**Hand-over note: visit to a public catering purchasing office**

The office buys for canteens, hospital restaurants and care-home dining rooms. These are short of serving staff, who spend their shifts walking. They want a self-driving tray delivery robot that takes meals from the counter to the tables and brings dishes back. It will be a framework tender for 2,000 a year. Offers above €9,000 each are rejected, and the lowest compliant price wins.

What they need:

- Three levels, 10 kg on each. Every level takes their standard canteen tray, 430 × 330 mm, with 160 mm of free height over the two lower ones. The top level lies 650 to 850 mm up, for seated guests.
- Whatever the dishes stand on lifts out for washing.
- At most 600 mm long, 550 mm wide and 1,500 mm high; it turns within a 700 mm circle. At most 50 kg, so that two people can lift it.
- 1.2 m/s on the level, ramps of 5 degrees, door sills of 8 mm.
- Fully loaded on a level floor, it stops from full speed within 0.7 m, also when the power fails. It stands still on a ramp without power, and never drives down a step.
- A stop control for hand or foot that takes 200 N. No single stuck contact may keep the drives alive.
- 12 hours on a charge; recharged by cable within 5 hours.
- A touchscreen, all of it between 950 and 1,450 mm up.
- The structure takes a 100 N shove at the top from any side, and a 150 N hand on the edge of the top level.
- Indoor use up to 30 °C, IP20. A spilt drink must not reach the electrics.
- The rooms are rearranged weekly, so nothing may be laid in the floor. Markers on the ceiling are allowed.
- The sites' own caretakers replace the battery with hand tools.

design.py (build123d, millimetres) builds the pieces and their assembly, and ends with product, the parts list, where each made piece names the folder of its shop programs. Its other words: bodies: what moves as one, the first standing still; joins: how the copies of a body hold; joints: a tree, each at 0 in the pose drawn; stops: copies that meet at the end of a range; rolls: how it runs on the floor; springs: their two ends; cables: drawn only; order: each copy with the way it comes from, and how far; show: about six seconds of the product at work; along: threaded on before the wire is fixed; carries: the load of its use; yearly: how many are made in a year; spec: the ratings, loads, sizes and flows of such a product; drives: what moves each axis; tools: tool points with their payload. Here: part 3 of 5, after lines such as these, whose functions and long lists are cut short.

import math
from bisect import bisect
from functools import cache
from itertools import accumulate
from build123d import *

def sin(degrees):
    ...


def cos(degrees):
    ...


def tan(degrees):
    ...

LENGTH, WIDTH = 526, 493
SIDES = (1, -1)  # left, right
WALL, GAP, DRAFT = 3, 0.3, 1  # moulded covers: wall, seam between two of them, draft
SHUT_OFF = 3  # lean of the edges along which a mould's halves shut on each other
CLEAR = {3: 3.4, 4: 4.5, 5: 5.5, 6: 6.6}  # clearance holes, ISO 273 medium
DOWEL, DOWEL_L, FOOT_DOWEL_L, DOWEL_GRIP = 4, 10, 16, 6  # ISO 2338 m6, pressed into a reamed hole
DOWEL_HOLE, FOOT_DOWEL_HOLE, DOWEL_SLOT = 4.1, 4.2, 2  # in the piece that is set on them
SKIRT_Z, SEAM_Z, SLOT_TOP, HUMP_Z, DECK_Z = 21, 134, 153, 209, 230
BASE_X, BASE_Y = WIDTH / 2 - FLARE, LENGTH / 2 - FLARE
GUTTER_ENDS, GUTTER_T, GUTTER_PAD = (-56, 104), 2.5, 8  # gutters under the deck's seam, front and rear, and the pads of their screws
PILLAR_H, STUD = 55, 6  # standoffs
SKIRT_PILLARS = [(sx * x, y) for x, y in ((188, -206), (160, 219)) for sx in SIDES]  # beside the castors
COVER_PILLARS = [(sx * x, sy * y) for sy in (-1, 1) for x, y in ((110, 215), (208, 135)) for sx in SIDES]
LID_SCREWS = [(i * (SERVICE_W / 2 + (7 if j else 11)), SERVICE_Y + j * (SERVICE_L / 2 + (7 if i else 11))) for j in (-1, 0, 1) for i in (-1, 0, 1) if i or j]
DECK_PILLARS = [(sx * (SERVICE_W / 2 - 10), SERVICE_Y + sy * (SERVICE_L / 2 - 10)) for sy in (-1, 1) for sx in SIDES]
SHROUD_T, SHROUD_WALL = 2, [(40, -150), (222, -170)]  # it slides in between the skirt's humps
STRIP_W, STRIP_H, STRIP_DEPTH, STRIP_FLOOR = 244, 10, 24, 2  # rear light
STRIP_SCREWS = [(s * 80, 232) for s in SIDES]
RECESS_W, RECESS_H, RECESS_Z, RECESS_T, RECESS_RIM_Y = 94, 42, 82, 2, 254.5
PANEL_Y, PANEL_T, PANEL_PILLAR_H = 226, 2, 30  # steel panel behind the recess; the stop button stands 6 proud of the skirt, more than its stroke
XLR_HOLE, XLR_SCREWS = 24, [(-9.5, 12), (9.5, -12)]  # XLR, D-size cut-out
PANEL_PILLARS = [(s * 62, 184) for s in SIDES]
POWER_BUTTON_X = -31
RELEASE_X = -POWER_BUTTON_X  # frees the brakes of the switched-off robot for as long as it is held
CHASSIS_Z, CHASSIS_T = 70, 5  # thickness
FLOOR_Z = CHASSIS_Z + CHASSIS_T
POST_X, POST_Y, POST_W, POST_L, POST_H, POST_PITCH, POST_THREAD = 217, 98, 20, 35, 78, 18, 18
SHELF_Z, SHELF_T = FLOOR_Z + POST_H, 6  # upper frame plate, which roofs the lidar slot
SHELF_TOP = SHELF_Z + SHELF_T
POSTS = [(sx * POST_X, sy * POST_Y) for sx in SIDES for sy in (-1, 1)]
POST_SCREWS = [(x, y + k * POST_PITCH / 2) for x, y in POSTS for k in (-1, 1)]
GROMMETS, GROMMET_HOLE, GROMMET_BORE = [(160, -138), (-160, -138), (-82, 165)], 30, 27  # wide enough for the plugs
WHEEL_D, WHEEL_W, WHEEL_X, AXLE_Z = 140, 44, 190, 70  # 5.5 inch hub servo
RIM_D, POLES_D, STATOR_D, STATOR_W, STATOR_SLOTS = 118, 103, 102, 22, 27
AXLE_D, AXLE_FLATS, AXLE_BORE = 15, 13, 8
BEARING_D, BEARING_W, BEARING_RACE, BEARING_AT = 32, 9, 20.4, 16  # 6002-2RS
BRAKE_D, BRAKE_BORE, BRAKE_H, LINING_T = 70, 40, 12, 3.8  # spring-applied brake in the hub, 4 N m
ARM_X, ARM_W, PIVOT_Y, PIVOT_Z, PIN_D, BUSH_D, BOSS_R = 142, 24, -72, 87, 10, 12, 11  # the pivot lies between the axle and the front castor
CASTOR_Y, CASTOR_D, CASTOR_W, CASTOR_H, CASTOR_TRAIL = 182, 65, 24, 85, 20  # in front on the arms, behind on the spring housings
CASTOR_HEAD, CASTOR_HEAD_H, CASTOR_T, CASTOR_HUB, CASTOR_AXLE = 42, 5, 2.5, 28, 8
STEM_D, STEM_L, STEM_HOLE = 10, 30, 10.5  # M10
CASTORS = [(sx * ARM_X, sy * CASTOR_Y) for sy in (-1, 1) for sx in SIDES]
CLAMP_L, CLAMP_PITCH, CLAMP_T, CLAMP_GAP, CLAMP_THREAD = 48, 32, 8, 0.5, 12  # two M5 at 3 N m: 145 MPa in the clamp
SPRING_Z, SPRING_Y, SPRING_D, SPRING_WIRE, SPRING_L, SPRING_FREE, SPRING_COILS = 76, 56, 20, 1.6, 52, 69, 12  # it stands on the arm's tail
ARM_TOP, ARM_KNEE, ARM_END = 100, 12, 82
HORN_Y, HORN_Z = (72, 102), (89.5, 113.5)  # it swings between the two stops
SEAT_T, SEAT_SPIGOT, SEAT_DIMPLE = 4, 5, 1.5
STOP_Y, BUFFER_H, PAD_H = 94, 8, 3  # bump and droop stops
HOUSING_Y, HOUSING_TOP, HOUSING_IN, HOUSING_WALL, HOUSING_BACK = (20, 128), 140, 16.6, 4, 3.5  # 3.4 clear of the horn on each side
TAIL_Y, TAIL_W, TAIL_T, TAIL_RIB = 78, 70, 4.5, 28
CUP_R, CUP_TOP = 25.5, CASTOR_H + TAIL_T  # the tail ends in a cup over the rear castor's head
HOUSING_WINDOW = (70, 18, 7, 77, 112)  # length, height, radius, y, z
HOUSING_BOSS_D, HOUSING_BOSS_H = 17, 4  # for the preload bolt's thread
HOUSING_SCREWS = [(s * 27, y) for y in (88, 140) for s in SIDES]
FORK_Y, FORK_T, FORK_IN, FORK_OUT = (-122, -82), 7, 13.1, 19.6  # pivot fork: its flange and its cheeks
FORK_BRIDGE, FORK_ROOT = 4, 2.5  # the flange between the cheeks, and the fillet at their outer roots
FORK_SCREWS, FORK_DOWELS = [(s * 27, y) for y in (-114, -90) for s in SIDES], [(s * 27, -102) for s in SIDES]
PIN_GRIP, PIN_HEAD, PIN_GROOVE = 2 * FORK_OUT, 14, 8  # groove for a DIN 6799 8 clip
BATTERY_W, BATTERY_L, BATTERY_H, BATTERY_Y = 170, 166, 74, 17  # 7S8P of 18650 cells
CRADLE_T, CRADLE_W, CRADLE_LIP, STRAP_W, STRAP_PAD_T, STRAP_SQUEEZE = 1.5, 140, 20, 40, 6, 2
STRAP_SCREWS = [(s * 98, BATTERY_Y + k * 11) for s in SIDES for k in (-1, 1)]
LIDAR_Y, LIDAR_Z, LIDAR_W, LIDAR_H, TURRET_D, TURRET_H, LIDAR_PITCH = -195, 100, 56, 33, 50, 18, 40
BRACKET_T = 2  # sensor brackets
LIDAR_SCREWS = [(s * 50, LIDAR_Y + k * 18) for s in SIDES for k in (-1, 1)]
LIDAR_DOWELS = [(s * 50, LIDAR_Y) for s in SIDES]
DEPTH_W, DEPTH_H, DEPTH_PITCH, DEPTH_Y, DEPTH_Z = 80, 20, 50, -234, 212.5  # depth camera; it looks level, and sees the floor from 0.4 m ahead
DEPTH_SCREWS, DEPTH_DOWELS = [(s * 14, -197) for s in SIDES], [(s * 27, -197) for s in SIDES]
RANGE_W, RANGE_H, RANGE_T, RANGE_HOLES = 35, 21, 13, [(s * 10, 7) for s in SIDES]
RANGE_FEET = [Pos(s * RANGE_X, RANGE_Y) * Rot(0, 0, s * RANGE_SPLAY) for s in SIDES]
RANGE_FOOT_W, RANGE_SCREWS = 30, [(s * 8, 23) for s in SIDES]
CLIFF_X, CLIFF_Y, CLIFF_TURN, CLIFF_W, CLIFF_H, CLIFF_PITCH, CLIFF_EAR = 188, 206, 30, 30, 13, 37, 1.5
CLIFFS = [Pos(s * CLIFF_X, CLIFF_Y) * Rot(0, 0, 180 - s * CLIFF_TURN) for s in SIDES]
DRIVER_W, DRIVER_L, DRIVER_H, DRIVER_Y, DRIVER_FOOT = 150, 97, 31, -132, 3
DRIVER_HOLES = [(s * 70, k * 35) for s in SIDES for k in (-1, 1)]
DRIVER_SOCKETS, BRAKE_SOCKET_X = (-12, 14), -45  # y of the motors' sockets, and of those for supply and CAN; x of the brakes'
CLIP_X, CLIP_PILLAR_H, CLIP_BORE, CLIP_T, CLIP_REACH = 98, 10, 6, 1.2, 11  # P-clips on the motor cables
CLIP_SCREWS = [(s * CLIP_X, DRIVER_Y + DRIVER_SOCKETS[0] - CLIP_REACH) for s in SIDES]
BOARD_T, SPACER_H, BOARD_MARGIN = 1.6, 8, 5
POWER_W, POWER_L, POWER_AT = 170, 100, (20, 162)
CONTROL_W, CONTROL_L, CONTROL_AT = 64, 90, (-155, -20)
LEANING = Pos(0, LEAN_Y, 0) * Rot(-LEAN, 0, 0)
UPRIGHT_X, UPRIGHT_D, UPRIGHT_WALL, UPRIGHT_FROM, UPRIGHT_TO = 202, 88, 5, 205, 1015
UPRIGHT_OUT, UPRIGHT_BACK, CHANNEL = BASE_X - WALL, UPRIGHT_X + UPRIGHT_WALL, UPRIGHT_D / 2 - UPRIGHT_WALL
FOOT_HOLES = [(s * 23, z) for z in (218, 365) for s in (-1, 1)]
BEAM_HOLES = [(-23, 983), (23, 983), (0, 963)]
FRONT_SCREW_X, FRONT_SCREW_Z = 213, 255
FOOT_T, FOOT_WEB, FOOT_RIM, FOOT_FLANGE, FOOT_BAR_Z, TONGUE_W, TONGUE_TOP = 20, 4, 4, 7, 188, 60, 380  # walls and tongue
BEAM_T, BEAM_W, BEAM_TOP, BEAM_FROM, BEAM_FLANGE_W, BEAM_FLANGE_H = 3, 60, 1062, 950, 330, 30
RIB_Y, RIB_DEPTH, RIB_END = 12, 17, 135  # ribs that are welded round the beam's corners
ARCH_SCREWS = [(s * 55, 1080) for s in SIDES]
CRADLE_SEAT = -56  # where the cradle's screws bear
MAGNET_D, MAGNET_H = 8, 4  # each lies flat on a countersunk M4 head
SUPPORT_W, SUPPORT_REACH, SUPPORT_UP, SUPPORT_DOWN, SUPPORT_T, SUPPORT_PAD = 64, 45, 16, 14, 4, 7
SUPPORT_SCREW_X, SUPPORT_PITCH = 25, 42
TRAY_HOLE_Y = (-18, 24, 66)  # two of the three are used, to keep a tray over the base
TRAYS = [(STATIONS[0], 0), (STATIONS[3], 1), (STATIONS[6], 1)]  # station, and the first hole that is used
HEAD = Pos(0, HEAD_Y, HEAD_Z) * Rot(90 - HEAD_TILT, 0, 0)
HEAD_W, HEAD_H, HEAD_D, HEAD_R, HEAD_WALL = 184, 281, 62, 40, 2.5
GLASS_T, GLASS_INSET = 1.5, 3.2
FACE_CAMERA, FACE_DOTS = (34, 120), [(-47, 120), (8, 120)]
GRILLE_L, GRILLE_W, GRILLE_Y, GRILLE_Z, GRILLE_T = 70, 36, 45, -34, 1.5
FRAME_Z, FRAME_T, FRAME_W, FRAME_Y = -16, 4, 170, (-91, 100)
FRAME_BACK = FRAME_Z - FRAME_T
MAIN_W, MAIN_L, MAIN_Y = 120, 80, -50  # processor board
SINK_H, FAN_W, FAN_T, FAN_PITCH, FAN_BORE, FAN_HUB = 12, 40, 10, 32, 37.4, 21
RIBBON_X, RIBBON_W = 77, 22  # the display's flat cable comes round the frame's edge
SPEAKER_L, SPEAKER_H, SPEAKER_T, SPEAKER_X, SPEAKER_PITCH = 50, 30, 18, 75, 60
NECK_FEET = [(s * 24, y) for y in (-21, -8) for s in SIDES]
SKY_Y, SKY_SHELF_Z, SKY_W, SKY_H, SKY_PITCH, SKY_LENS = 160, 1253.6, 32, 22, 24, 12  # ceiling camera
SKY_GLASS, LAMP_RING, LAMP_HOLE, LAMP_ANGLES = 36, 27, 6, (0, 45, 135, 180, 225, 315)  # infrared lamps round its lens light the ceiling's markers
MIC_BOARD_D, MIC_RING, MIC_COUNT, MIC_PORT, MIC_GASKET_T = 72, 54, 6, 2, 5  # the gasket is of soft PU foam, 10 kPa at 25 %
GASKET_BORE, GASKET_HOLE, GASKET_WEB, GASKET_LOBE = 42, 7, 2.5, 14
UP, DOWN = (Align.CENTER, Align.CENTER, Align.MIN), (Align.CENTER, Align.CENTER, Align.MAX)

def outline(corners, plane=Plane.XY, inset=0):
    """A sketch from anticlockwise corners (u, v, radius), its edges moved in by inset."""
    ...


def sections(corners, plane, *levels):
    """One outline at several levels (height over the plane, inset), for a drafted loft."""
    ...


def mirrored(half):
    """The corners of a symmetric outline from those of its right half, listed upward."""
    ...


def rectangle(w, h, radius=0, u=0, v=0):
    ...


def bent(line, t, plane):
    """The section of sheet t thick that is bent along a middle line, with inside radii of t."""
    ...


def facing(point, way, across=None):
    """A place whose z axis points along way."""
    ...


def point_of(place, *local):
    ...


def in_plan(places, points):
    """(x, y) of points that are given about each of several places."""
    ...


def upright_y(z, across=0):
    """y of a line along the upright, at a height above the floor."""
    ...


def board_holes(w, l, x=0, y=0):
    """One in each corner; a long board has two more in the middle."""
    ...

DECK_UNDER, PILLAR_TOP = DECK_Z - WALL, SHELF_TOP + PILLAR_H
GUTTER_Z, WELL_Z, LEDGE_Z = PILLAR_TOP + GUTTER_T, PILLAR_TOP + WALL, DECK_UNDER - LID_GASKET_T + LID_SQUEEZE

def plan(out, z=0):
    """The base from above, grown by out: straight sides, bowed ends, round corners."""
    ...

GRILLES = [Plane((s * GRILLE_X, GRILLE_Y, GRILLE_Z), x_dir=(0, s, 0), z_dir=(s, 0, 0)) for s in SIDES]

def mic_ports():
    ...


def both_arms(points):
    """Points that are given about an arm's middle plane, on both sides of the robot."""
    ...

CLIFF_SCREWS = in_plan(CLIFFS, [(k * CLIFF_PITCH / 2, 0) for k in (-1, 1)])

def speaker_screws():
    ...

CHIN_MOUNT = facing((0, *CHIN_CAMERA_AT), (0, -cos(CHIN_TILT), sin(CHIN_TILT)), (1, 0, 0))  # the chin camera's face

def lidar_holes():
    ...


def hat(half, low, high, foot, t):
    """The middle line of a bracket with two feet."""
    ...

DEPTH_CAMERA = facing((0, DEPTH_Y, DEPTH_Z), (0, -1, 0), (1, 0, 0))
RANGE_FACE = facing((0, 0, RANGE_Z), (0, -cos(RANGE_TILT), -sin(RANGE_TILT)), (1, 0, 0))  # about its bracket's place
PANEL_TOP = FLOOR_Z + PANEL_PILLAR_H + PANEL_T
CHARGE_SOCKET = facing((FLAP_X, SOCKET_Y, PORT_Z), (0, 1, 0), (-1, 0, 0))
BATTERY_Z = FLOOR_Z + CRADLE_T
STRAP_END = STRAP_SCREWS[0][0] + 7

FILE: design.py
def make_battery_strap():
    top = BATTERY_Z + BATTERY_H + STRAP_PAD_T - STRAP_SQUEEZE + CRADLE_T
    with BuildPart() as strap:
        extrude(bent(hat(BATTERY_W / 2 + CRADLE_T, BATTERY_Z, top, STRAP_END, CRADLE_T), CRADLE_T, Plane.XZ.offset(-BATTERY_Y)), amount=STRAP_W / 2, both=True)
        with Locations(*[(x, y, FLOOR_Z) for x, y in STRAP_SCREWS]):
            Hole(CLEAR[4] / 2)
    return strap.part


def pad_corners():
    return rectangle(BATTERY_W - 20, STRAP_W - 4, 3)


def make_strap_pad():
    with BuildPart() as pad:
        extrude(outline(pad_corners()), amount=STRAP_PAD_T)
    return pad.part


def gasket_corners():
    """A narrow frame round the lens and its lamps, with a lobe round each microphone."""
    half, pitch = GASKET_LOBE / 2, 360 / MIC_COUNT
    root, tip = (GASKET_BORE / 2 + GASKET_WEB - half * sin(pitch / 2)) / cos(pitch / 2), MIC_RING / 2 + half
    lobe = [(root, -half, 1), (tip, -half, half), (tip, half, half), (root, half, 1)]
    return [(*point_of(Rot(0, 0, k * pitch), u, v, 0)[:2], radius) for k in range(MIC_COUNT) for u, v, radius in lobe]


def make_microphone_gasket():
    with BuildPart() as gasket:
        with BuildSketch():
            add(outline(gasket_corners()))
            Circle(GASKET_BORE / 2, mode=Mode.SUBTRACT)
            with Locations(*mic_ports()):
                Circle(GASKET_HOLE / 2, mode=Mode.SUBTRACT)
        extrude(amount=MIC_GASKET_T)
    return gasket.part


# ---------------------------------------------------------------- suspension, built about the arm's middle plane
CLAMP_Z = AXLE_Z - AXLE_FLATS / 2  # the axle's lower flat
HOUSING_OUT, HOUSING_ROOF = HOUSING_IN + HOUSING_WALL, HOUSING_TOP - HOUSING_WALL
HOUSING_DRAFT, SEAT_R = 1.3, 3.5


def arm_corners():
    """The swing arm from the side, in (y, z): seat for the motor's axle (15, with flats of 13), tail for the spring, horn for the stops, nose for the front castor, pivot boss."""
    low, seat, top, nose, boss = CLAMP_Z + CLAMP_GAP, AXLE_D / 2 + 0.05, CLAMP_Z + AXLE_FLATS, -CASTOR_Y - CASTOR_HEAD / 2 - 1, PIVOT_Z - BOSS_R
    return [(-CLAMP_L / 2 - 4, low, 4), (-seat, low, 0.5), (-seat, top, SEAT_R), (seat, top, SEAT_R), (seat, low, 0.5), (ARM_END, low, 3), (ARM_END, HORN_Z[0], 5.5), (HORN_Y[1], HORN_Z[0], 1),
            (HORN_Y[1], HORN_Z[1], 1), (HORN_Y[0], HORN_Z[1], 3), (HORN_Y[0], SPRING_Z, 5.5), (SPRING_Y - SPRING_D, SPRING_Z, 10), (ARM_KNEE, ARM_TOP, 10), (nose, ARM_TOP, 6), (nose, CASTOR_H, 1),
            (PIVOT_Y - 19, CASTOR_H, 10), (PIVOT_Y - 7, boss, 7), (-CLAMP_L / 2 - 16, boss + 4, 10)]


def make_swing_arm():
    with BuildPart() as arm:
        extrude(outline(arm_corners(), Plane.YZ), amount=ARM_W / 2, both=True)
        with Locations(*[facing((s * ARM_W / 2, PIVOT_Y, PIVOT_Z), (s, 0, 0)) for s in SIDES]):
            CounterSinkHole(BUSH_D / 2, BUSH_D / 2 + 0.3, ARM_W, 90)  # H7
        with Locations(*[(0, s * CLAMP_PITCH / 2, CLAMP_Z + CLAMP_GAP) for s in (-1, 1)]):
            Hole(5 / 2, CLAMP_THREAD)  # M5
        with Locations((0, SPRING_Y, SPRING_Z)):
            Hole(10 / 2)  # M10
        with Locations((0, -CASTOR_Y, ARM_TOP)):
            Hole(STEM_HOLE / 2)
    return arm.part


def fork_side():
    """A cheek of the pivot fork from the side, in (y, z)."""
    heel, top = PIVOT_Y + BOSS_R, PIVOT_Z + BOSS_R
    return outline([(FORK_Y[0] + 4, FLOOR_Z), (heel + 0.5, FLOOR_Z), (heel, top, BOSS_R), (PIVOT_Y - 4, top, BOSS_R), (FORK_Y[0] + 4.3, FLOOR_Z + FORK_T + FORK_ROOT + 2, 2)], Plane.YZ)


def fork_casting():
    """Two cheeks on a flange; the arm's boss dips between them, behind the flange."""
    lean = 2 * BOSS_R * tan(DRAFT)
    with BuildPart() as fork:
        for s in SIDES:
            extrude(outline([(s * x, z) for x, z in ((FORK_IN, FLOOR_Z), (FORK_OUT, FLOOR_Z), (FORK_OUT - 2 * lean, FLOOR_Z + 4 * BOSS_R), (FORK_IN + 2 * lean, FLOOR_Z + 4 * BOSS_R))], Plane.XZ), amount=LENGTH)
        extrude(fork_side(), amount=TAIL_W, both=True, mode=Mode.INTERSECT)
        half = [(TAIL_W / 2, FORK_Y[0], 6), (TAIL_W / 2, FORK_Y[1], 6), (FORK_IN + 0.2, FORK_Y[1]), (FORK_IN + 0.2, FORK_Y[1] - 10, 2)]
        with BuildPart():
            loft(sections(mirrored(half), Plane.XY, (FLOOR_Z, 0), (FLOOR_Z + FORK_T, 0.35)), ruled=True)
            extrude(outline(mirrored([(FORK_IN + 0.5, FLOOR_Z + FORK_BRIDGE), (FORK_IN + 1, FLOOR_Z + FORK_T + 1)]), Plane.XZ), amount=LENGTH, mode=Mode.SUBTRACT)  # the arm's nose swings here
        flange = fork.faces().filter_by(Axis.Z).filter_by_position(Axis.Z, FLOOR_Z + FORK_T - 0.1, FLOOR_Z + FORK_T + 0.1)
        fillet([edge for edge in flange.edges().filter_by(Axis.Y) if FORK_OUT - 1 < abs(edge.center().X) < FORK_OUT], FORK_ROOT)
        bridge = fork.faces().filter_by(Axis.Z).filter_by_position(Axis.Z, FLOOR_Z + FORK_BRIDGE - 0.1, FLOOR_Z + FORK_BRIDGE + 0.1)
        fillet(bridge.edges().filter_by(Axis.Y).group_by(Edge.length)[-1], 0.8)
    return fork.part


def make_pivot_fork():
    with BuildPart() as fork:
        add(fork_casting())
        for d, places in ((CLEAR[5], FORK_SCREWS), (DOWEL_HOLE, FORK_DOWELS)):
            with Locations(*[(x, y, FLOOR_Z) for x, y in places]):
                Hole(d / 2, FORK_T + 1)
        with Locations(facing((0, PIVOT_Y, PIVOT_Z), (1, 0, 0))):
            Hole(PIN_D / 2)  # H7, reamed in line
    return fork.part


def make_axle_clamp():
    with BuildPart() as clamp:
        with BuildSketch():
            RectangleRounded(ARM_W, CLAMP_L, 3)
            with GridLocations(0, CLAMP_PITCH, 1, 2):
                Circle(CLEAR[5] / 2, mode=Mode.SUBTRACT)
        extrude(amount=CLAMP_T)
    return clamp.part

def housing_room(wall):
    """The inside of the spring housing, open below and in front; with a wall, grown by it."""
    front, back = HOUSING_Y[0] - 20, HOUSING_Y[1] - HOUSING_BACK + wall
    with BuildPart() as room:
        loft(sections(rectangle(2 * (HOUSING_IN + wall), back - front, 3 + wall, v=(front + back) / 2), Plane.XY,
                      (FLOOR_Z - 1, -tan(HOUSING_DRAFT)), (HOUSING_ROOF + wall, (HOUSING_ROOF + wall - FLOOR_Z) * tan(HOUSING_DRAFT))), ruled=True)
        fillet(room.faces().sort_by(Axis.Z)[-1].edges(), 1)
    return room.part


def housing_side():
    """The spring housing from the side, in (y, z), with the ribs of its tail; the die shuts along its open front."""
    front, back = HOUSING_Y
    height, end = HOUSING_TOP - FLOOR_Z, CASTOR_Y - STEM_D
    return outline([(front, FLOOR_Z), (end, FLOOR_Z), (end, CUP_TOP - 1), (back, FLOOR_Z + TAIL_RIB, 3), (back - height * tan(DRAFT), HOUSING_TOP, 8), (front + height * tan(SHUT_OFF), HOUSING_TOP, 8)], Plane.YZ)


def housing_window():
    return rectangle(*HOUSING_WINDOW)


def cup_room():
    """The room for the rear castor's head, open below."""
    with BuildPart() as room:
        with Locations((0, CASTOR_Y, CASTOR_H)):
            Cone(CUP_R, CUP_R - 0.6, CASTOR_H - FLOOR_Z + 1, align=DOWN)
        fillet(room.faces().sort_by(Axis.Z)[-1].edges(), 1.5)
    return room.part


def housing_casting():
    flange, rim = FLOOR_Z + TAIL_T, CUP_R + HOUSING_WALL - 0.5
    with BuildPart() as castor_cup:
        revolve(turned([(rim + 2, flange - 1), (rim + 2, flange), (rim, flange, 1), (rim - 0.3, CUP_TOP, 4)]), Axis.Z)
    with BuildPart() as housing:
        extrude(outline(mirrored([(HOUSING_OUT, FLOOR_Z, 0), (HOUSING_OUT - (HOUSING_TOP - FLOOR_Z) * tan(HOUSING_DRAFT), HOUSING_TOP, 3)]), Plane.XZ), amount=-CASTOR_Y)
        extrude(housing_side(), amount=TAIL_W, both=True, mode=Mode.INTERSECT)
        loft(sections(rectangle(2 * HOUSING_IN - 1, CASTOR_Y - HOUSING_Y[1], 2, v=(HOUSING_Y[1] + CASTOR_Y) / 2 + 1), Plane.XY, (FLOOR_Z + 1, 0.5), (FLOOR_Z + TAIL_RIB + 6, -0.6)), ruled=True, mode=Mode.SUBTRACT)
        loft(sections(mirrored([(TAIL_W / 2, TAIL_Y, 8), (TAIL_W / 2, CASTOR_Y + TAIL_W / 2, TAIL_W / 2)]), Plane.XY, (FLOOR_Z, 0), (flange, 0.25)), ruled=True)
        tail = housing.faces().filter_by(Axis.Z).filter_by_position(Axis.Z, flange - 0.1, flange + 0.1)
        fillet([edge for edge in tail.edges().filter_by(Axis.Y) if abs(edge.center().X) < HOUSING_OUT], 0.6)
        with Locations((0, CASTOR_Y)):
            add(castor_cup.part)
        add(housing_room(0), mode=Mode.SUBTRACT)
        add(cup_room(), mode=Mode.SUBTRACT)
        with Locations((0, SPRING_Y, HOUSING_TOP)):
            Cone(HOUSING_BOSS_D / 2 + 0.2, HOUSING_BOSS_D / 2, HOUSING_BOSS_H, align=UP)
        fillet(housing.faces().filter_by(Axis.Z).group_by(Axis.Z)[-2][0].inner_wires()[0].edges(), 1)
        loft(sections(housing_window(), Plane.YZ, (-HOUSING_OUT, -0.3), (-HOUSING_IN + 3, 0.3), (HOUSING_IN - 3, 0.3), (HOUSING_OUT, -0.3)), ruled=True, mode=Mode.SUBTRACT)
    return housing.part


def make_spring_housing():
    with BuildPart() as housing:
        add(housing_casting())
        with Locations(*[(x, y, FLOOR_Z) for x, y in HOUSING_SCREWS]):
            Hole(CLEAR[5] / 2, TAIL_T + 1)
        with Locations((0, SPRING_Y, HOUSING_TOP)):
            Hole(8 / 2, HOUSING_WALL + 1)  # M8
        with Locations((0, STOP_Y, HOUSING_TOP)):
            Hole(4 / 2, HOUSING_WALL + 1)  # M4
        with Locations((0, CASTOR_Y, CUP_TOP)):
            Hole(STEM_HOLE / 2)
    return housing.part


def pin_profile():
    """(radius, z) of the pivot pin, from its tip to its head; the head bears at z = 0."""
    r, tip = PIN_D / 2 - 0.02, -PIN_GRIP - 4
    return [(r - 0.6, tip), (r, tip + 0.6), (r, -PIN_GRIP - 1.1), (PIN_GROOVE / 2, -PIN_GRIP - 1.1), (PIN_GROOVE / 2, -PIN_GRIP), (r, -PIN_GRIP), (r, 0), (PIN_HEAD / 2, 0), (PIN_HEAD / 2, 2.5)]


def turned(profile):
    """The half section of a solid round piece."""
    return outline([(0, profile[0][1]), *profile, (0, profile[-1][1])], Plane.XZ)


def make_pivot_pin():
    with BuildPart() as pin:
        revolve(turned(pin_profile()), Axis.Z)
    return pin.part


def seat_profile():
    spigot = SPRING_D / 2 - SPRING_WIRE - 0.25
    return [(SPRING_D / 2, -SEAT_T), (SPRING_D / 2, 0), (spigot, 0), (spigot, SEAT_SPIGOT - 1), (spigot - 1, SEAT_SPIGOT)]


def make_spring_seat():
    with BuildPart() as seat:
        revolve(turned(seat_profile()), Axis.Z)
        with Locations((0, 0, -SEAT_T)):  # takes the tip of the M8 bolt
            Hole(8.2 / 2, SEAT_DIMPLE)
    return seat.part


def make_spring():
    with BuildPart() as spring:
        Cylinder(SPRING_D / 2, SPRING_L, align=UP)
        Hole(SPRING_D / 2 - SPRING_WIRE)
    return spring.part


# ---------------------------------------------------------------- circuit boards, bare
def make_power_board():
    with BuildPart() as board:
        with BuildSketch():
            RectangleRounded(POWER_W, POWER_L, 3)
            with Locations(*board_holes(POWER_W, POWER_L)):
                Circle(3.2 / 2, mode=Mode.SUBTRACT)
        extrude(amount=BOARD_T)
    return board.part


def make_control_board():
    with BuildPart() as board:
        with BuildSketch():
            RectangleRounded(CONTROL_W, CONTROL_L, 3)
            with Locations(*board_holes(CONTROL_W, CONTROL_L)):
                Circle(3.2 / 2, mode=Mode.SUBTRACT)
        extrude(amount=BOARD_T)
    return board.part


def make_light_board():
    with BuildPart() as board:
        with BuildSketch():
            add(plan(-3))
            add(plan(-STRIP_DEPTH), mode=Mode.SUBTRACT)
            with Locations((0, BASE_Y)):
                Rectangle(STRIP_W - 12, BASE_Y, mode=Mode.INTERSECT)
            with Locations(*STRIP_SCREWS):
                Circle(3.2 / 2, mode=Mode.SUBTRACT)
        extrude(amount=BOARD_T)
    return board.part


def make_microphone_board():
    with BuildPart() as board:
        with BuildSketch():
            Circle(MIC_BOARD_D / 2)
            Circle(SKY_LENS / 2 + 0.5, mode=Mode.SUBTRACT)
            with GridLocations(0, SKY_PITCH, 1, 2):
                Circle(3.2 / 2, mode=Mode.SUBTRACT)
        extrude(amount=BOARD_T)
    return board.part


# ---------------------------------------------------------------- bought units
AXLE_END, AXLE_SHOULDER = ARM_X - ARM_W / 2 - 1 - WHEEL_X, ARM_X + ARM_W / 2 - WHEEL_X  # along the wheel's axis, which points outward
BEARING_IN, BEARING_OUT = BEARING_AT - BEARING_W / 2, BEARING_AT + BEARING_W / 2


def make_hub_stator():
    """Hollow axle with flats, and the wound stator on it."""
    r, collar, yoke = AXLE_D / 2, BEARING_RACE / 2 - 0.4, BRAKE_D / 2 + 0.5
    with BuildPart() as stator:
        revolve(turned([(r - 0.5, AXLE_END), (r, AXLE_END + 0.5), (r, AXLE_SHOULDER), (collar, AXLE_SHOULDER), (collar, -BEARING_OUT), (r, -BEARING_OUT), (r, -BEARING_IN), (collar, -BEARING_IN),
                        (collar, -3), (yoke, -3), (yoke, -STATOR_W / 2), (STATOR_D / 2, -STATOR_W / 2), (STATOR_D / 2, STATOR_W / 2), (yoke, STATOR_W / 2), (yoke, 3), (collar, 3),
                        (collar, BEARING_IN), (r, BEARING_IN), (r, BEARING_OUT)]), Axis.Z)
        with PolarLocations(STATOR_D / 2, STATOR_SLOTS):
            Box(8, 2.5, STATOR_W, mode=Mode.SUBTRACT)
        with Locations((0, 0, -STATOR_W / 2), (0, 0, STATOR_W / 2)):  # winding heads
            Torus(41, 4)
        with Locations(*[(0, s * (AXLE_FLATS / 2 + 1), AXLE_SHOULDER) for s in (-1, 1)]):
            Box(AXLE_D, 2, AXLE_SHOULDER - AXLE_END, align=DOWN, mode=Mode.SUBTRACT)
        with Locations((0, 0, AXLE_END)):
            Hole(AXLE_BORE / 2, 12)  # the cable leaves here
    return stator.part


def make_hub_rotor():
    """Rim with its magnets, and both covers."""
    side, seat = WHEEL_W / 2, BEARING_D / 2
    with BuildPart() as rotor:
        revolve(outline([(BEARING_RACE / 2, -side), (RIM_D / 2, -side, 1), (RIM_D / 2, side, 1), (0, side), (0, BEARING_OUT + 0.5), (seat - 2, BEARING_OUT + 0.5), (seat - 2, BEARING_OUT), (seat, BEARING_OUT),
                         (seat, BEARING_IN), (seat + 3, BEARING_IN), (seat + 3, side - 3), (RIM_D / 2 - 4, side - 3), (RIM_D / 2 - 4, STATOR_W / 2), (POLES_D / 2, STATOR_W / 2), (POLES_D / 2, -STATOR_W / 2),
                         (RIM_D / 2 - 4, -STATOR_W / 2), (RIM_D / 2 - 4, 3 - side), (seat + 3, 3 - side), (seat + 3, -BEARING_IN), (seat, -BEARING_IN), (seat, -BEARING_OUT), (seat - 2, -BEARING_OUT),
                         (seat - 2, -BEARING_OUT - 0.5), (BEARING_RACE / 2, -BEARING_OUT - 0.5)], Plane.XZ), Axis.Z)
        with Locations((0, 0, side)):  # heads of the cover's screws
            with PolarLocations(RIM_D / 2 - 6, 6):
                Hole(6 / 2, 1.5)
    return rotor.part


def make_tyre():
    with BuildPart() as tyre:
        revolve(outline([(RIM_D / 2, -WHEEL_W / 2), (WHEEL_D / 2, -WHEEL_W / 2, 8), (WHEEL_D / 2, WHEEL_W / 2, 8), (RIM_D / 2, WHEEL_W / 2)], Plane.XZ), Axis.Z)
    return tyre.part


@cache
def make_ring(outside, bore, height):
    with BuildPart() as ring:
        Cylinder(outside / 2, height, align=UP)
        Hole(bore / 2)
    return ring.part


CASTOR_CROWN = -CASTOR_HEAD_H - 0.2
CASTOR_WHEEL = (-CASTOR_TRAIL, 0, CASTOR_D / 2 - CASTOR_H)


def make_castor_head():
    """The ball race's cup, with the king pin below and the threaded stem above; a key holds the stem while its nut is tightened."""
    with BuildPart() as head:
        Cylinder(CASTOR_HEAD / 2, CASTOR_HEAD_H, align=DOWN)
        fillet(head.edges().sort_by(Axis.Z)[-1], CASTOR_HEAD_H / 2)
        Cylinder(STEM_D / 2, CASTOR_HEAD_H + CASTOR_T + 2.4, align=DOWN)
        with Locations((0, 0, CASTOR_CROWN - CASTOR_T - 0.2)):  # the king pin's riveted end
            Cylinder(STEM_D / 2 + 2.5, 2, align=DOWN)
        Cylinder(STEM_D / 2, STEM_L, align=UP)
        chamfer(head.edges().sort_by(Axis.Z)[-1], 1)
        with BuildSketch(Plane.XY.offset(STEM_L)):
            RegularPolygon(5 / 2, 6, major_radius=False)
        extrude(amount=-4, mode=Mode.SUBTRACT)
    return head.part


def make_castor_fork():
    outside, axle = CASTOR_HUB + 2 * CASTOR_T, Location(CASTOR_WHEEL, (90, 0, 0))
    with BuildPart() as fork:
        with BuildSketch(Plane.XY.offset(CASTOR_CROWN)):
            Circle(CASTOR_HEAD / 2)
            Rectangle(0.7 * CASTOR_HEAD, outside)
            Circle(STEM_D / 2 + 0.1, mode=Mode.SUBTRACT)
        extrude(amount=-CASTOR_T)
        for s in (-1, 1):  # the legs trail back to the axle
            with BuildSketch(Plane.XZ.offset(s * (CASTOR_HUB + CASTOR_T) / 2)):
                with Locations((0, CASTOR_CROWN - CASTOR_T / 2)):
                    Rectangle(0.7 * CASTOR_HEAD, CASTOR_T)
                with Locations(CASTOR_WHEEL[::2]):
                    Circle(1.3 * CASTOR_AXLE)
                make_hull()
            extrude(amount=CASTOR_T / 2, both=True)
        with Locations(axle):
            Cylinder(0.85 * CASTOR_AXLE, outside + 0.8 * CASTOR_AXLE)  # the axle's heads
            Cylinder(0.85 * CASTOR_AXLE, CASTOR_HUB, mode=Mode.SUBTRACT)
            Cylinder(CASTOR_AXLE / 2, CASTOR_HUB)
    return fork.part


def make_castor_wheel():
    with BuildPart() as wheel:
        with Locations(Location(CASTOR_WHEEL, (90, 0, 0))):
            Cylinder(CASTOR_D / 2, CASTOR_W)
            fillet(wheel.edges().filter_by(GeomType.CIRCLE), 0.2 * CASTOR_W)
            Cylinder(0.37 * CASTOR_D, CASTOR_W, mode=Mode.SUBTRACT)
            Cylinder(0.37 * CASTOR_D, CASTOR_W / 2)  # the web, set in from the tread
            Cylinder(1.15 * CASTOR_AXLE, CASTOR_HUB - 0.4)
            Hole(CASTOR_AXLE / 2 + 0.1)
    return wheel.part


def make_pivot_bush():
    with BuildPart() as bush:
        revolve(outline([(PIN_D / 2, -9), (BUSH_D / 2 - 0.45, -9), (BUSH_D / 2, -8.2), (BUSH_D / 2, 0), (9, 0), (9, 1), (PIN_D / 2 + 0.3, 1), (PIN_D / 2, 0.7)], Plane.XZ), Axis.Z)
    return bush.part


def make_bump_stop():
    with BuildPart() as stop:
        Cone(4.2, 5, BUFFER_H, align=DOWN)
        Cylinder(4 / 2, 10, align=UP)  # M4
    return stop.part


def make_droop_pad():
    with BuildPart() as pad:
        Cone(4.2, 5, PAD_H, align=DOWN)
    return pad.part


def make_grommet():
    """A snap bushing: four fingers catch under the plate."""
    body, bore, catch = GROMMET_HOLE / 2 - 0.05, GROMMET_BORE / 2, -SHELF_T - 0.1
    with BuildPart() as grommet:
        revolve(outline([(bore, catch - 7), (body - 0.4, catch - 7), (body + 0.55, catch - 1), (body + 0.55, catch), (body, catch), (body, 0), (body + 2, 0), (body + 2, 1.6, 0.8), (bore, 1.6, 1)], Plane.XZ), Axis.Z)
        with PolarLocations(body, 4):
            Box(6, 3, 7 - catch, align=DOWN, mode=Mode.SUBTRACT)
    return grommet.part


def make_cable_clip():
    """A nylon P-clip about its screw; the cable runs along x."""
    with BuildPart() as clip:
        with BuildSketch(Plane.YZ):
            with Locations((CLIP_REACH, CLIP_BORE / 2 + CLIP_T)):
                Circle(CLIP_BORE / 2 + CLIP_T)
            with Locations((-5, 0)):
                Rectangle(CLIP_REACH + 5, 2 * CLIP_T, align=(Align.MIN, Align.MIN))
            with Locations((CLIP_REACH, CLIP_BORE / 2 + CLIP_T)):
                Circle(CLIP_BORE / 2, mode=Mode.SUBTRACT)
        extrude(amount=10 / 2, both=True)
        Hole(4.4 / 2)
    return clip.part


def make_magnet():
    with BuildPart() as magnet:
        Cylinder(MAGNET_D / 2, MAGNET_H, align=UP)
        chamfer(magnet.edges().filter_by(GeomType.CIRCLE), 0.15)
    return magnet.part


BATTERY_SOCKET = (40, 55, BATTERY_H + 6)


def make_battery():
    with BuildPart() as pack:
        Box(BATTERY_W, BATTERY_L, BATTERY_H, align=UP)
        fillet(pack.edges(), 4)
        with Locations(BATTERY_SOCKET):  # XT60 socket
            Box(22, 14, 6, align=DOWN)
            Box(16, 8.5, 7, align=DOWN, mode=Mode.SUBTRACT)
        with Locations((0, -50, BATTERY_H)):  # grip
            Box(90, 24, 5, align=DOWN, mode=Mode.SUBTRACT)
    return pack.part


def make_lidar():
    with BuildPart() as lidar:
        extrude(outline(rectangle(LIDAR_W, LIDAR_W, 8)), amount=LIDAR_H - 3)
        revolve(turned([(TURRET_D / 2, 1), (TURRET_D / 2, LIDAR_H + 4), (TURRET_D / 2 - 4, LIDAR_H + 6), (TURRET_D / 2 - 6, LIDAR_H + TURRET_H)]), Axis.Z)
        with Locations(*lidar_holes()):
            Hole(3 / 2, 6)  # M3
        with Locations((0, LIDAR_W / 2, LIDAR_H / 3)):  # socket
            Box(12, 6, 7)
    return lidar.part


def make_depth_camera():
    """Looks along +z: a projector between two lenses."""
    with BuildPart() as camera:
        extrude(outline(rectangle(DEPTH_W, DEPTH_H, 5)), amount=-DEPTH_H)
        with GridLocations(22, 0, 3, 1):
            Hole(9 / 2, 1.5)
        with Locations(*[(s * DEPTH_PITCH / 2, 0, -DEPTH_H) for s in SIDES]):
            Hole(3 / 2, 6)  # M3
        with Locations((-DEPTH_W / 2, 0, 6 - DEPTH_H)):  # USB-C socket
            Box(4, 9, 4)
    return camera.part


def make_floor_sensor():
    """An infrared range finder that looks along -z, and stands on two ears."""
    with BuildPart() as sensor:
        Box(CLIFF_W, CLIFF_H, CLIFF_H, align=UP)
        extrude(outline(rectangle(CLIFF_PITCH + 7.5, 7.5, 3.7)), amount=CLIFF_EAR)
        with GridLocations(CLIFF_PITCH, 0, 2, 1):
            Hole(3.2 / 2)
        with GridLocations(16, 0, 2, 1):  # lamp and lens
            Hole(8 / 2, 1.5)
        with Locations((0, CLIFF_H / 2, CLIFF_H / 2)):  # socket
            Box(10, 8, 5)
    return sensor.part


def make_range_finder():
    """Looks along +z: a lamp beside a lens."""
    with BuildPart() as finder:
        extrude(outline(rectangle(RANGE_W, RANGE_H, 4)), amount=-RANGE_T)
        with GridLocations(14, 0, 2, 1):
            Hole(8 / 2, 1.5)
        with Locations(*[(x, y, -RANGE_T) for x, y in RANGE_HOLES]):
            Hole(3 / 2, 6)  # M3
        with Locations((0, RANGE_H / 2, -RANGE_T / 2)):  # socket
            Box(10, 6, 5)
    return finder.part


def make_motor_driver():
    with BuildPart() as driver:
        extrude(outline(rectangle(DRIVER_W, DRIVER_L, 3)), amount=DRIVER_FOOT)
        Box(DRIVER_W - 22, DRIVER_L, DRIVER_H, align=UP)
        with Locations((0, 0, DRIVER_H)):  # cooling fins
            with GridLocations(10, 0, 11, 1):
                Box(6, DRIVER_L, 6, align=DOWN, mode=Mode.SUBTRACT)
        with Locations(*[(s * (DRIVER_W / 2 - 11), y, DRIVER_H / 2) for s in SIDES for y in DRIVER_SOCKETS]):  # sockets: a motor on each side, supply, CAN
            Box(12, 20, 12)
        with Locations((BRAKE_SOCKET_X, DRIVER_L / 2, DRIVER_H / 2)):  # supply of the brakes, which it passes on to the motors' sockets
            Box(10, 8, 8)
        with Locations(*DRIVER_HOLES):
            Hole(CLEAR[4] / 2)
    return driver.part


MAIN_PITCH, MAIN_SOCKET_H = 12, 6
MAIN_SOCKETS = {name: (MAIN_PITCH * (k - (len(row) - 1) / 2), s * (MAIN_L / 2 - 4)) for s, row in (
    (1, ("left speaker", "microphones", "ceiling camera", "supply", "depth camera", "control", "face camera", "right speaker")),
    (-1, ("left antenna", "chin camera", "right antenna"))) for k, name in enumerate(row)} | {"fan": (46, 0)}
RIBBON_SOCKET = (5 - MAIN_W / 2, 0, BOARD_T + 1.2)
FAN_HOLES = [(i * FAN_PITCH / 2, j * FAN_PITCH / 2) for i in (-1, 1) for j in (-1, 1)]


def make_processor_board():
    with BuildPart() as board:
        with BuildSketch():
            RectangleRounded(MAIN_W, MAIN_L, 3)
            with Locations(*board_holes(MAIN_W, MAIN_L)):
                Circle(3.2 / 2, mode=Mode.SUBTRACT)
        extrude(amount=BOARD_T)
        with Locations((0, 0, BOARD_T)):  # heat sink
            Box(60, 44, 4, align=UP)
            with GridLocations(5.8, 0, 11, 1):
                Box(2, 44, SINK_H, align=UP)
        with Locations(*[(x, y, BOARD_T + SINK_H) for x, y in FAN_HOLES]):  # the fan stands on four posts among the fins
            Cylinder(7 / 2, SINK_H, align=DOWN)
            Hole(3 / 2, 8)  # M3
        with Locations(RIBBON_SOCKET):  # locking socket for the display's flat cable
            Box(6, RIBBON_W + 4, 2.4)
        with Locations(*[(x, y, BOARD_T) for x, y in MAIN_SOCKETS.values()]):
            Box(MAIN_PITCH - 2, 7, MAIN_SOCKET_H, align=UP)
    return board.part


def make_fan_frame():
    """It blows toward -z, into the heat sink."""
    with BuildPart() as frame:
        with BuildSketch():
            RectangleRounded(FAN_W, FAN_W, 3.4)
            Circle(FAN_BORE / 2, mode=Mode.SUBTRACT)
        extrude(amount=FAN_T)
        with BuildSketch():  # the motor's base, on three struts
            Circle(FAN_HUB / 2)
            with PolarLocations((FAN_BORE + FAN_HUB) / 4, 3):
                Rectangle((FAN_BORE - FAN_HUB) / 2 + 1, 3.8)
        extrude(amount=2)
        with Locations(*FAN_HOLES):
            Hole(3.5 / 2)
    return frame.part


def make_fan_rotor():
    low, high = 2.4, FAN_T - 0.5
    with BuildPart() as rotor:
        with Locations((0, 0, (low + high) / 2)):
            with PolarLocations((FAN_BORE + FAN_HUB) / 4 - 1.5, 7):
                Box((FAN_BORE - FAN_HUB) / 2 + 1, 9, 0.8, rotation=(40, 0, 0))
            Cylinder(FAN_HUB / 2, high - low)
    return rotor.part


def make_speaker():
    """A closed box that sounds along +x and stands on two lugs."""
    with BuildPart() as speaker:
        Box(SPEAKER_T, SPEAKER_L, SPEAKER_H, align=UP)
        extrude(outline(rectangle(10, SPEAKER_PITCH + 10, 4)), amount=2)
        extrude(outline(rectangle(SPEAKER_L - 8, SPEAKER_H - 8, 10, v=SPEAKER_H / 2), Plane.YZ.offset(SPEAKER_T / 2)), amount=-1.5, mode=Mode.SUBTRACT)
        with GridLocations(0, SPEAKER_PITCH, 1, 2):
            Hole(CLEAR[3] / 2)
    return speaker.part


def make_face_camera():
    """A bar behind the top bezel: camera, light sensor and lamp."""
    back = -GLASS_T - HEAD_WALL
    with BuildPart() as bar:
        with Locations(((FACE_CAMERA[0] + FACE_DOTS[0][0]) / 2, FACE_CAMERA[1], back)):
            Box(FACE_CAMERA[0] - FACE_DOTS[0][0] + 14, 14, 6, align=DOWN)
        with Locations((*FACE_CAMERA, back)):
            Cylinder(8.6 / 2, HEAD_WALL + 0.4, align=UP)
        with Locations(*[(x, y, back) for x, y in FACE_DOTS]):
            Cylinder(3.6 / 2, HEAD_WALL + 1, align=UP)
    return bar.part


def make_ceiling_camera():
    with BuildPart() as camera:
        extrude(outline(rectangle(SKY_W, SKY_W, 3)), amount=SKY_H)
        Cylinder(SKY_LENS / 2, SKY_H + 4, align=UP)
        with Locations(*[(s * SKY_PITCH / 2, 0, 0) for s in SIDES], *[(0, s * SKY_PITCH / 2, SKY_H) for s in SIDES]):
            Hole(3 / 2, 6)  # M3
    return camera.part


def make_ceiling_glass():
    with BuildPart() as glass:
        Cylinder(SKY_GLASS / 2, 1, align=UP)
    return glass.part


def make_antenna():
    with BuildPart() as antenna:
        Box(40, 8, 0.5, align=DOWN)
    return antenna.part


STOP_COLLAR, STOP_COLLAR_H, STOP_HEAD, STOP_HEAD_H, STOP_RISE, STOP_TRAVEL, STOP_NECK, STOP_DEEP = 29.5, 11, 30, 19, 39, 5, 13, 47  # 22 mm stop button
BUTTON_HEAD, BUTTON_D, BUTTON_TRAVEL, BUTTON_DEEP = 18, 12, 2.5, 26  # 16 mm push button
FLUSH_H, RAISED_H = 2.3, 5  # the power button, and the release button


def make_stop_body():
    with BuildPart() as body:
        Cylinder(STOP_COLLAR / 2, STOP_COLLAR_H, align=UP)
        fillet(body.edges().group_by(Axis.Z)[-1], 1.2)
        Cylinder(22 / 2, STOP_NECK, align=DOWN)
        with Locations((0, 0, STOP_COLLAR_H)):
            Hole(9.15, STOP_TRAVEL + 0.8)
    return body.part


def make_stop_head():
    with BuildPart() as head:
        revolve(turned([(9, STOP_COLLAR_H - 0.8), (9, STOP_RISE - STOP_HEAD_H), (STOP_HEAD / 2, STOP_RISE - STOP_HEAD_H, 1.5), (STOP_HEAD / 2, STOP_RISE, 9)]), Axis.Z)
    return head.part


def make_stop_nut():
    with BuildPart() as nut:
        with Locations((0, 0, -PANEL_T)):
            Cylinder(29 / 2, 6, align=DOWN)
        with PolarLocations(29 / 2, 12):
            Hole(1.45)
        Hole(22 / 2)
    return nut.part


def make_stop_contacts():
    with BuildPart() as contacts:
        extrude(outline(rectangle(STOP_COLLAR, STOP_COLLAR, 2), Plane.XY.offset(-STOP_NECK)), amount=-6)
        with Locations((0, 0, -STOP_NECK - 6)):
            with GridLocations(10, 0, 3, 1):
                Box(9.7, 38, STOP_DEEP - STOP_NECK - 6, align=DOWN)
        with Locations((0, 0, -STOP_DEEP)):  # terminal screws
            with GridLocations(10, 28, 3, 2):
                Hole(3.25, 1)
    return contacts.part


def make_power_switch():
    with BuildPart() as body:
        revolve(turned([(7, -BUTTON_DEEP), (7, -15), (16 / 2, -15), (16 / 2, 0), (BUTTON_HEAD / 2, 0), (BUTTON_HEAD / 2, 1.2), (BUTTON_HEAD / 2 - 0.8, 2)]), Axis.Z)
        with Locations((0, 0, -BUTTON_DEEP)):
            with GridLocations(4, 0, 3, 1):
                Box(0.5, 2.8, 7, align=DOWN)
        with Locations((0, 0, 2)):
            Hole(BUTTON_D / 2 + 0.1, 2.5 + BUTTON_TRAVEL)
    return body.part


def make_push_button(height):
    with BuildPart() as button:
        revolve(turned([(BUTTON_D / 2, -0.5), (BUTTON_D / 2, height, 0.5)]), Axis.Z)
    return button.part


def make_power_nut():
    with BuildPart() as nut:
        with BuildSketch(Plane.XY.offset(-PANEL_T)):
            RegularPolygon(BUTTON_HEAD / 2, 6, major_radius=False)
            Circle(16 / 2 + 0.04, mode=Mode.SUBTRACT)
        extrude(amount=-3)
    return nut.part


XLR_FLANGE, XLR_D, XLR_L, XLR_BORE, XLR_FLOOR, XLR_INSERT, XLR_PIN, XLR_CUP = (26, 31, 2), 23.6, 22, 19.4, 16, 15.7, 3.2, 5  # XLR socket, IEC 61076-2-103
XLR_PINS = [(-4, 0), (4, 0), (0, -4)]


def make_charge_socket():
    """The charger's plug is pushed in and pulled out by its body, which stands out of the skirt; there is no ring or latch to reach."""
    width, height, thick = XLR_FLANGE
    with BuildPart() as socket:
        extrude(outline(rectangle(width, height, 3)), amount=thick)
        Cylinder(XLR_D / 2, XLR_L, align=DOWN)
        Hole(XLR_BORE / 2)
        with Locations(*[(x, y, thick) for x, y in XLR_SCREWS]):
            CounterSinkHole(CLEAR[3] / 2, 6.8 / 2, thick, 90)
    return socket.part


def make_charge_insert():
    with BuildPart() as insert:
        revolve(turned([(XLR_BORE / 2 - 0.03, -XLR_L), (XLR_BORE / 2 - 0.03, -XLR_FLOOR), (XLR_INSERT / 2, -XLR_FLOOR), (XLR_INSERT / 2, 0, 0.5)]), Axis.Z)
        with Locations(*XLR_PINS):
            Hole(XLR_PIN / 2 + 0.03)
    return insert.part


def make_charge_pins():
    """Three contact sleeves, each with a solder cup."""
    with BuildPart() as pins:
        with Locations(*[(x, y, -2) for x, y in XLR_PINS]):
            Cylinder(XLR_PIN / 2, XLR_L + XLR_CUP - 2, align=DOWN)
            Hole(2.4 / 2, 12)
        with Locations(*[(x, y, -XLR_L - XLR_CUP) for x, y in XLR_PINS]):
            Hole(2.2 / 2, XLR_CUP - 0.5)
    return pins.part


@cache
def make_dish(d, h):
    with BuildPart() as dish:
        with BuildSketch(Plane.XZ):
            with BuildLine():
                Polyline((0.3 * d, 4), (0, 4), (0, 0), (0.3 * d + 2, 0))
                RadiusArc((0.3 * d + 2, 0), (d / 2, h), -0.4 * d)
                Line((d / 2, h), (d / 2 - 4, h))
                RadiusArc((d / 2 - 4, h), (0.3 * d, 4), 0.4 * d)
            make_face()
        revolve(axis=Axis.Z)
    return dish.part


# ---------------------------------------------------------------- standard fasteners
PITCHES = {3: 0.5, 4: 0.7, 10: 1.5, 16: 1, 22: 1.5}
CAP_HEADS = {4: (7, 3), 5: (8.5, 4), 6: (10, 5), 10: (16, 8)}  # ISO 4762: head, key
BUTTON_HEADS = {3: (5.7, 2), 4: (7.6, 2.5), 5: (9.5, 3)}  # ISO 7380: head, key


def socket_screw(d, length, head, key):
    with BuildPart() as screw:
        revolve(turned([(0.4 * d, -length), (d / 2, 0.1 * d - length), *head]), Axis.Z)
        with BuildSketch(Plane.XY.offset(head[-1][1])):
            RegularPolygon(key / 2, 6, major_radius=False)
        extrude(amount=-0.4 * d, mode=Mode.SUBTRACT)
    return screw.part


@cache
def make_cap_screw(d, length):
    head, key = CAP_HEADS[d]
    return socket_screw(d, length, [(d / 2, 0), (head / 2, 0), (head / 2, 0.9 * d), (head / 2 - 0.1 * d, d)], key)


@cache
def make_button_screw(d, length):
    head, key = BUTTON_HEADS[d]
    return socket_screw(d, length, [(d / 2, 0), (head / 2, 0), (head / 2, 0.08 * d), (0.44 * head, 0.26 * d), (0.62 * key, 0.55 * d)], key)


@cache
def make_sunk_screw(d, length):
    return socket_screw(d, length, [(d / 2, -0.62 * d), (1.12 * d, 0)], BUTTON_HEADS[d][1])


@cache
def make_tapping_screw(length):
    with BuildPart() as screw:
        revolve(turned([(0.3, -length), (2.9 / 2, 2.3 - length), (2.9 / 2, 0), (2.75, 0), (2.75, 1.4), (1.8, 2.4)]), Axis.Z)
        with Locations((0, 0, 2.4)):
            with PolarLocations(0, 2, angular_range=180):
                Box(2.8, 0.7, 1.4, align=DOWN, mode=Mode.SUBTRACT)
    return screw.part


def make_hexagon_bolt(d, length, flats, head):
    with BuildPart() as bolt:
        with BuildSketch():
            RegularPolygon(flats / 2, 6, major_radius=False)
        extrude(amount=head)
        Cylinder(d / 2, length, align=DOWN)
    return bolt.part


def make_hexagon_nut(d, flats, height):
    with BuildPart() as nut:
        with BuildSketch():
            RegularPolygon(flats / 2, 6, major_radius=False)
            Circle(d / 2, mode=Mode.SUBTRACT)
        extrude(amount=height)
    return nut.part


def make_castor_nut():
    with BuildPart() as nut:
        add(make_hexagon_nut(STEM_D, 16, 8.4))
        with Locations((0, 0, 8.4)):  # collar with the nylon ring
            Cone(15 / 2, 12.8 / 2, 3, align=UP)
        Hole(STEM_D / 2)
    return nut.part


def standoff_depth(d, height):
    return min(2.5 * d, height - 2)


def make_standoff(d, height, flats):
    with BuildPart() as standoff:
        Cylinder(0.59 * flats, height, align=UP)
        chamfer(standoff.edges().filter_by(GeomType.CIRCLE), 0.08 * flats)
        with BuildSketch():
            RegularPolygon(flats / 2, 6, major_radius=False, rotation=30)
        extrude(amount=height, mode=Mode.INTERSECT)
        with Locations((0, 0, height)):
            Hole(d / 2, standoff_depth(d, height))
        root, neck, tip = d / 2 - 0.65 * PITCHES[d], 1.5 * PITCHES[d], 0.6 * PITCHES[d]
        revolve(turned([(d / 2 - tip, -STUD), (d / 2, tip - STUD), (d / 2, -neck), (root, -neck), (root, 0)]), Axis.Z)
    return standoff.part


def make_dowel(length):
    with BuildPart() as dowel:
        Cylinder(DOWEL / 2, length, align=UP)
        chamfer(dowel.edges().filter_by(GeomType.CIRCLE), 0.4)
    return dowel.part


def make_lid_insert():
    with BuildPart() as insert:
        Cylinder(4 / 2, 4, align=DOWN)
        Hole(3 / 2)  # M3
    return insert.part


def make_pin_clip():
    with BuildPart() as clip:
        with BuildSketch():
            Circle(16 / 2)
            Circle(PIN_GROOVE / 2, mode=Mode.SUBTRACT)
            Rectangle(8, 0.85 * PIN_GROOVE, align=(Align.MIN, Align.CENTER), mode=Mode.SUBTRACT)
        extrude(amount=1)
    return clip.part


# ---------------------------------------------------------------- where the copies lie
ABOVE, BELOW, FRONT, BEHIND = (0, 0, 1), (0, 0, -1), (0, -1, 0), (0, 1, 0)
BOARD_Z = SHELF_TOP + SPACER_H
BOARD_HOLES = board_holes(POWER_W, POWER_L, *POWER_AT) + board_holes(CONTROL_W, CONTROL_L, *CONTROL_AT)
HUBS = [facing((s * WHEEL_X, 0, AXLE_Z), (s, 0, 0), (0, s, 0)) for s in SIDES]
ARMS = [Pos(s * ARM_X, 0, 0) for s in SIDES]
BOLT_L = 25  # preload bolt
STOP_BUTTON = facing((0, PANEL_Y + RECESS_T, RECESS_Z), BEHIND, ABOVE)
POWER_BUTTON = facing((POWER_BUTTON_X, PANEL_Y + RECESS_T, RECESS_Z), BEHIND, ABOVE)
RELEASE_BUTTON = facing((RELEASE_X, PANEL_Y + RECESS_T, RECESS_Z), BEHIND, ABOVE)
PROCESSOR = HEAD * facing((0, MAIN_Y, FRAME_BACK - SPACER_H), BELOW, (-1, 0, 0))
FAN = PROCESSOR * Pos(0, 0, BOARD_T + SINK_H)
CHIN_CAMERA = HEAD * CHIN_MOUNT
ANTENNA_X, ANTENNA_Y = 25, -130.5
SUPPORTS = [Pos(s * UPRIGHT_X, upright_y(z), z) * Rot(0, 0, 90 - 90 * s) for z, _ in TRAYS for s in SIDES]
TRAY_PLACES = [Pos(0, upright_y(z) - TRAY_HOLE_Y[k] - SUPPORT_PITCH / 2, z + SUPPORT_UP) for z, k in TRAYS]
DISHES = {"Platter": (300, 50, [(2, 15, 30)]), "Plate": (210, 24, [(1, 85, -120)]), "Side plate": (145, 20, [(1, -100, -160), (1, -85, 10)]),
          "Saucer": (105, 16, [(2, -40, -175), (2, 100, -160)])}  # diameter, height, and each one's tray, x and y


def level(points, z, way=ABOVE, frame=Location()):
    return [frame * facing((x, y, z), way) for x, y in points]


def on_arms(*places):
    return [arm * place for arm in ARMS for place in places]


PLACES = {
    "Castor": [Pos(x, y, CASTOR_H) * Rot(0, 0, -90) for x, y in CASTORS],
    "Castor nut": level(CASTORS[:2], ARM_TOP) + level(CASTORS[2:], CUP_TOP),
    "Post": [Pos(sx * POST_X, sy * POST_Y, FLOOR_Z) for sx in SIDES for sy in (-1, 1)],
    "Post screw": level(POST_SCREWS, CHASSIS_Z, BELOW),
    "Post dowel": level(POSTS, FLOOR_Z + DOWEL_GRIP, BELOW),
    "Foot dowel": level(POSTS, SHELF_Z - DOWEL_GRIP),
    "Chassis dowel": level(both_arms(FORK_DOWELS), CHASSIS_Z) + level(LIDAR_DOWELS, FLOOR_Z, BELOW),
    "Depth dowel": level(DEPTH_DOWELS, SHELF_Z),
    "Fork screw": level(both_arms(FORK_SCREWS), FLOOR_Z + FORK_T),
    "Droop pad": on_arms(facing((0, STOP_Y, FLOOR_Z), BELOW)),
    "Pivot bush": on_arms(*[facing((k * ARM_W / 2, PIVOT_Y, PIVOT_Z), (k, 0, 0)) for k in SIDES]),
    "Pivot pin": [facing((s * (ARM_X - PIN_GRIP / 2), PIVOT_Y, PIVOT_Z), (-s, 0, 0)) for s in SIDES],
    "Pin clip": [facing((s * (ARM_X + PIN_GRIP / 2 + 0.05), PIVOT_Y, PIVOT_Z), (s, 0, 0), BELOW) for s in SIDES],
    "Spring": on_arms(Pos(0, SPRING_Y, SPRING_Z)),

    "Spring seat": on_arms(facing((0, SPRING_Y, SPRING_Z + SPRING_L), BELOW)),
    "Preload bolt": on_arms(Pos(0, SPRING_Y, SPRING_Z + SPRING_L + SEAT_T - SEAT_DIMPLE + BOLT_L)),
    "Lock nut": on_arms(Pos(0, SPRING_Y, HOUSING_TOP + HOUSING_BOSS_H)),
    "Bump stop": on_arms(Pos(0, STOP_Y, HOUSING_ROOF)),
    "Axle clamp": on_arms(Pos(0, 0, CLAMP_Z - CLAMP_T)),
    "Clamp screw": on_arms(*level([(0, k * CLAMP_PITCH / 2) for k in (-1, 1)], CLAMP_Z - CLAMP_T, BELOW)),
    "Housing screw": level(both_arms(HOUSING_SCREWS), FLOOR_Z + TAIL_T),
    "Hub bearing": [hub * Pos(0, 0, z) for hub in HUBS for z in (-BEARING_OUT, BEARING_IN)],
    "Lidar screw": level([(x, LIDAR_Y + y) for x, y in lidar_holes()], LIDAR_Z - BRACKET_T, BELOW),
    "Lidar bracket screw": level(LIDAR_SCREWS, CHASSIS_Z - BRACKET_T, BELOW),
    "Range bracket": RANGE_FEET,
    "Range finder": [foot * RANGE_FACE for foot in RANGE_FEET],
    "Range finder screw": [place for foot in RANGE_FEET for place in level(RANGE_HOLES, -RANGE_T - BRACKET_T, BELOW, foot * RANGE_FACE)],
    "Range bracket screw": level(in_plan(RANGE_FEET, RANGE_SCREWS), SHELF_TOP + BRACKET_T),
    "Floor sensor": [place * Pos(0, 0, FLOOR_Z) for place in CLIFFS],
    "Floor sensor screw": level(CLIFF_SCREWS, FLOOR_Z + CLIFF_EAR),
    "Socket screw": level(XLR_SCREWS, XLR_FLANGE[2], ABOVE, CHARGE_SOCKET),
    "Panel pillar": level(PANEL_PILLARS, FLOOR_Z),
    "Panel screw": level(PANEL_PILLARS, PANEL_TOP),
    "Skirt pillar": level(SKIRT_PILLARS, FLOOR_Z),
    "Skirt screw": level(SKIRT_PILLARS[:2], SEAM_Z + SHROUD_T) + level(SKIRT_PILLARS[2:], SEAM_Z),
    "Light screw": level(STRIP_SCREWS, SEAM_Z + STRIP_FLOOR + BOARD_T),
    "Grommet": level(GROMMETS, SHELF_TOP),
    "Upright foot": [Pos(s * POST_X, 0, 0) for s in SIDES],
    "Foot screw": level(POST_SCREWS, SHELF_TOP + FOOT_FLANGE),
    "Strap screw": level(STRAP_SCREWS, BATTERY_Z + CRADLE_T),
    "Board spacer": level(BOARD_HOLES, SHELF_TOP),
    "Board screw": level(BOARD_HOLES, BOARD_Z + BOARD_T),
    "Driver screw": level([(x, DRIVER_Y + y) for x, y in DRIVER_HOLES], SHELF_TOP + DRIVER_FOOT),
    "Clip pillar": level(CLIP_SCREWS, SHELF_TOP),
    "Cable clip": [Pos(x, y, SHELF_TOP + CLIP_PILLAR_H) for x, y in CLIP_SCREWS],
    "Clip screw": level(CLIP_SCREWS, SHELF_TOP + CLIP_PILLAR_H + 2 * CLIP_T),
    "Depth camera": [DEPTH_CAMERA, CHIN_CAMERA],
    "Depth camera screw": level([(s * DEPTH_PITCH / 2, 0) for s in SIDES], -DEPTH_H - BRACKET_T, BELOW, DEPTH_CAMERA),
    "Chin camera screw": level([(s * DEPTH_PITCH / 2, 0) for s in SIDES], -DEPTH_H - FRAME_T, BELOW, CHIN_CAMERA),
    "Depth bracket screw": level(DEPTH_SCREWS, SHELF_TOP + BRACKET_T),
    "Cover pillar": level(COVER_PILLARS, SHELF_TOP),
    "Cover screw": level(COVER_PILLARS, PILLAR_TOP + GUTTER_PAD),
    "Deck pillar": level(DECK_PILLARS, SHELF_TOP),
    "Deck screw": level(DECK_PILLARS, WELL_Z),
    "Lid insert": level(LID_SCREWS, DECK_UNDER),
    "Lid screw": level(LID_SCREWS, DECK_Z),
    "Upright screw": [LEANING * facing((s * (POST_X + FOOT_T / 2), y, z), (s, 0, 0)) for s in SIDES for y, z in FOOT_HOLES],
    "Front screw": [LEANING * facing((s * FRONT_SCREW_X, -UPRIGHT_D / 2, FRONT_SCREW_Z), FRONT) for s in SIDES],
    "Beam screw": [LEANING * facing((s * (UPRIGHT_BACK + BEAM_T), y, z), (s, 0, 0)) for s in SIDES for y, z in BEAM_HOLES],
    "Corner rib": [LEANING * facing((0, k * RIB_Y + s * BEAM_T / 2, 0), (0, -s, 0), (s, 0, 0)) for s in SIDES for k in (-1, 1)],
    "Neck screw": level(NECK_FEET, BEAM_TOP - BEAM_T, BELOW, LEANING),
    "Cradle screw": [LEANING * facing((x, CRADLE_SEAT, z), FRONT) for x, z in ARCH_SCREWS],
    "Arch screw": [LEANING * facing((x, UPRIGHT_D / 2 - MAGNET_H, z), BEHIND) for x, z in ARCH_SCREWS],
    "Magnet": [LEANING * facing((x, UPRIGHT_D / 2, z), FRONT) for x, z in ARCH_SCREWS],
    "Speaker grille": [HEAD * Location(plane.offset(-GRILLE_T)) for plane in GRILLES],
    "Antenna": [HEAD * Pos(s * ANTENNA_X, ANTENNA_Y, -GLASS_T - HEAD_WALL) for s in SIDES],
    "Processor spacer": level(board_holes(MAIN_W, MAIN_L, 0, MAIN_Y), FRAME_BACK, BELOW, HEAD),
    "Processor screw": level(board_holes(MAIN_W, MAIN_L), BOARD_T, ABOVE, PROCESSOR),
    "Fan screw": level(FAN_HOLES, FAN_T, ABOVE, FAN),
    "Speaker": [HEAD * facing((s * SPEAKER_X, GRILLE_Y, FRAME_BACK), BELOW, (s, 0, 0)) for s in SIDES],
    "Speaker screw": level(speaker_screws(), FRAME_BACK - 2, BELOW, HEAD),
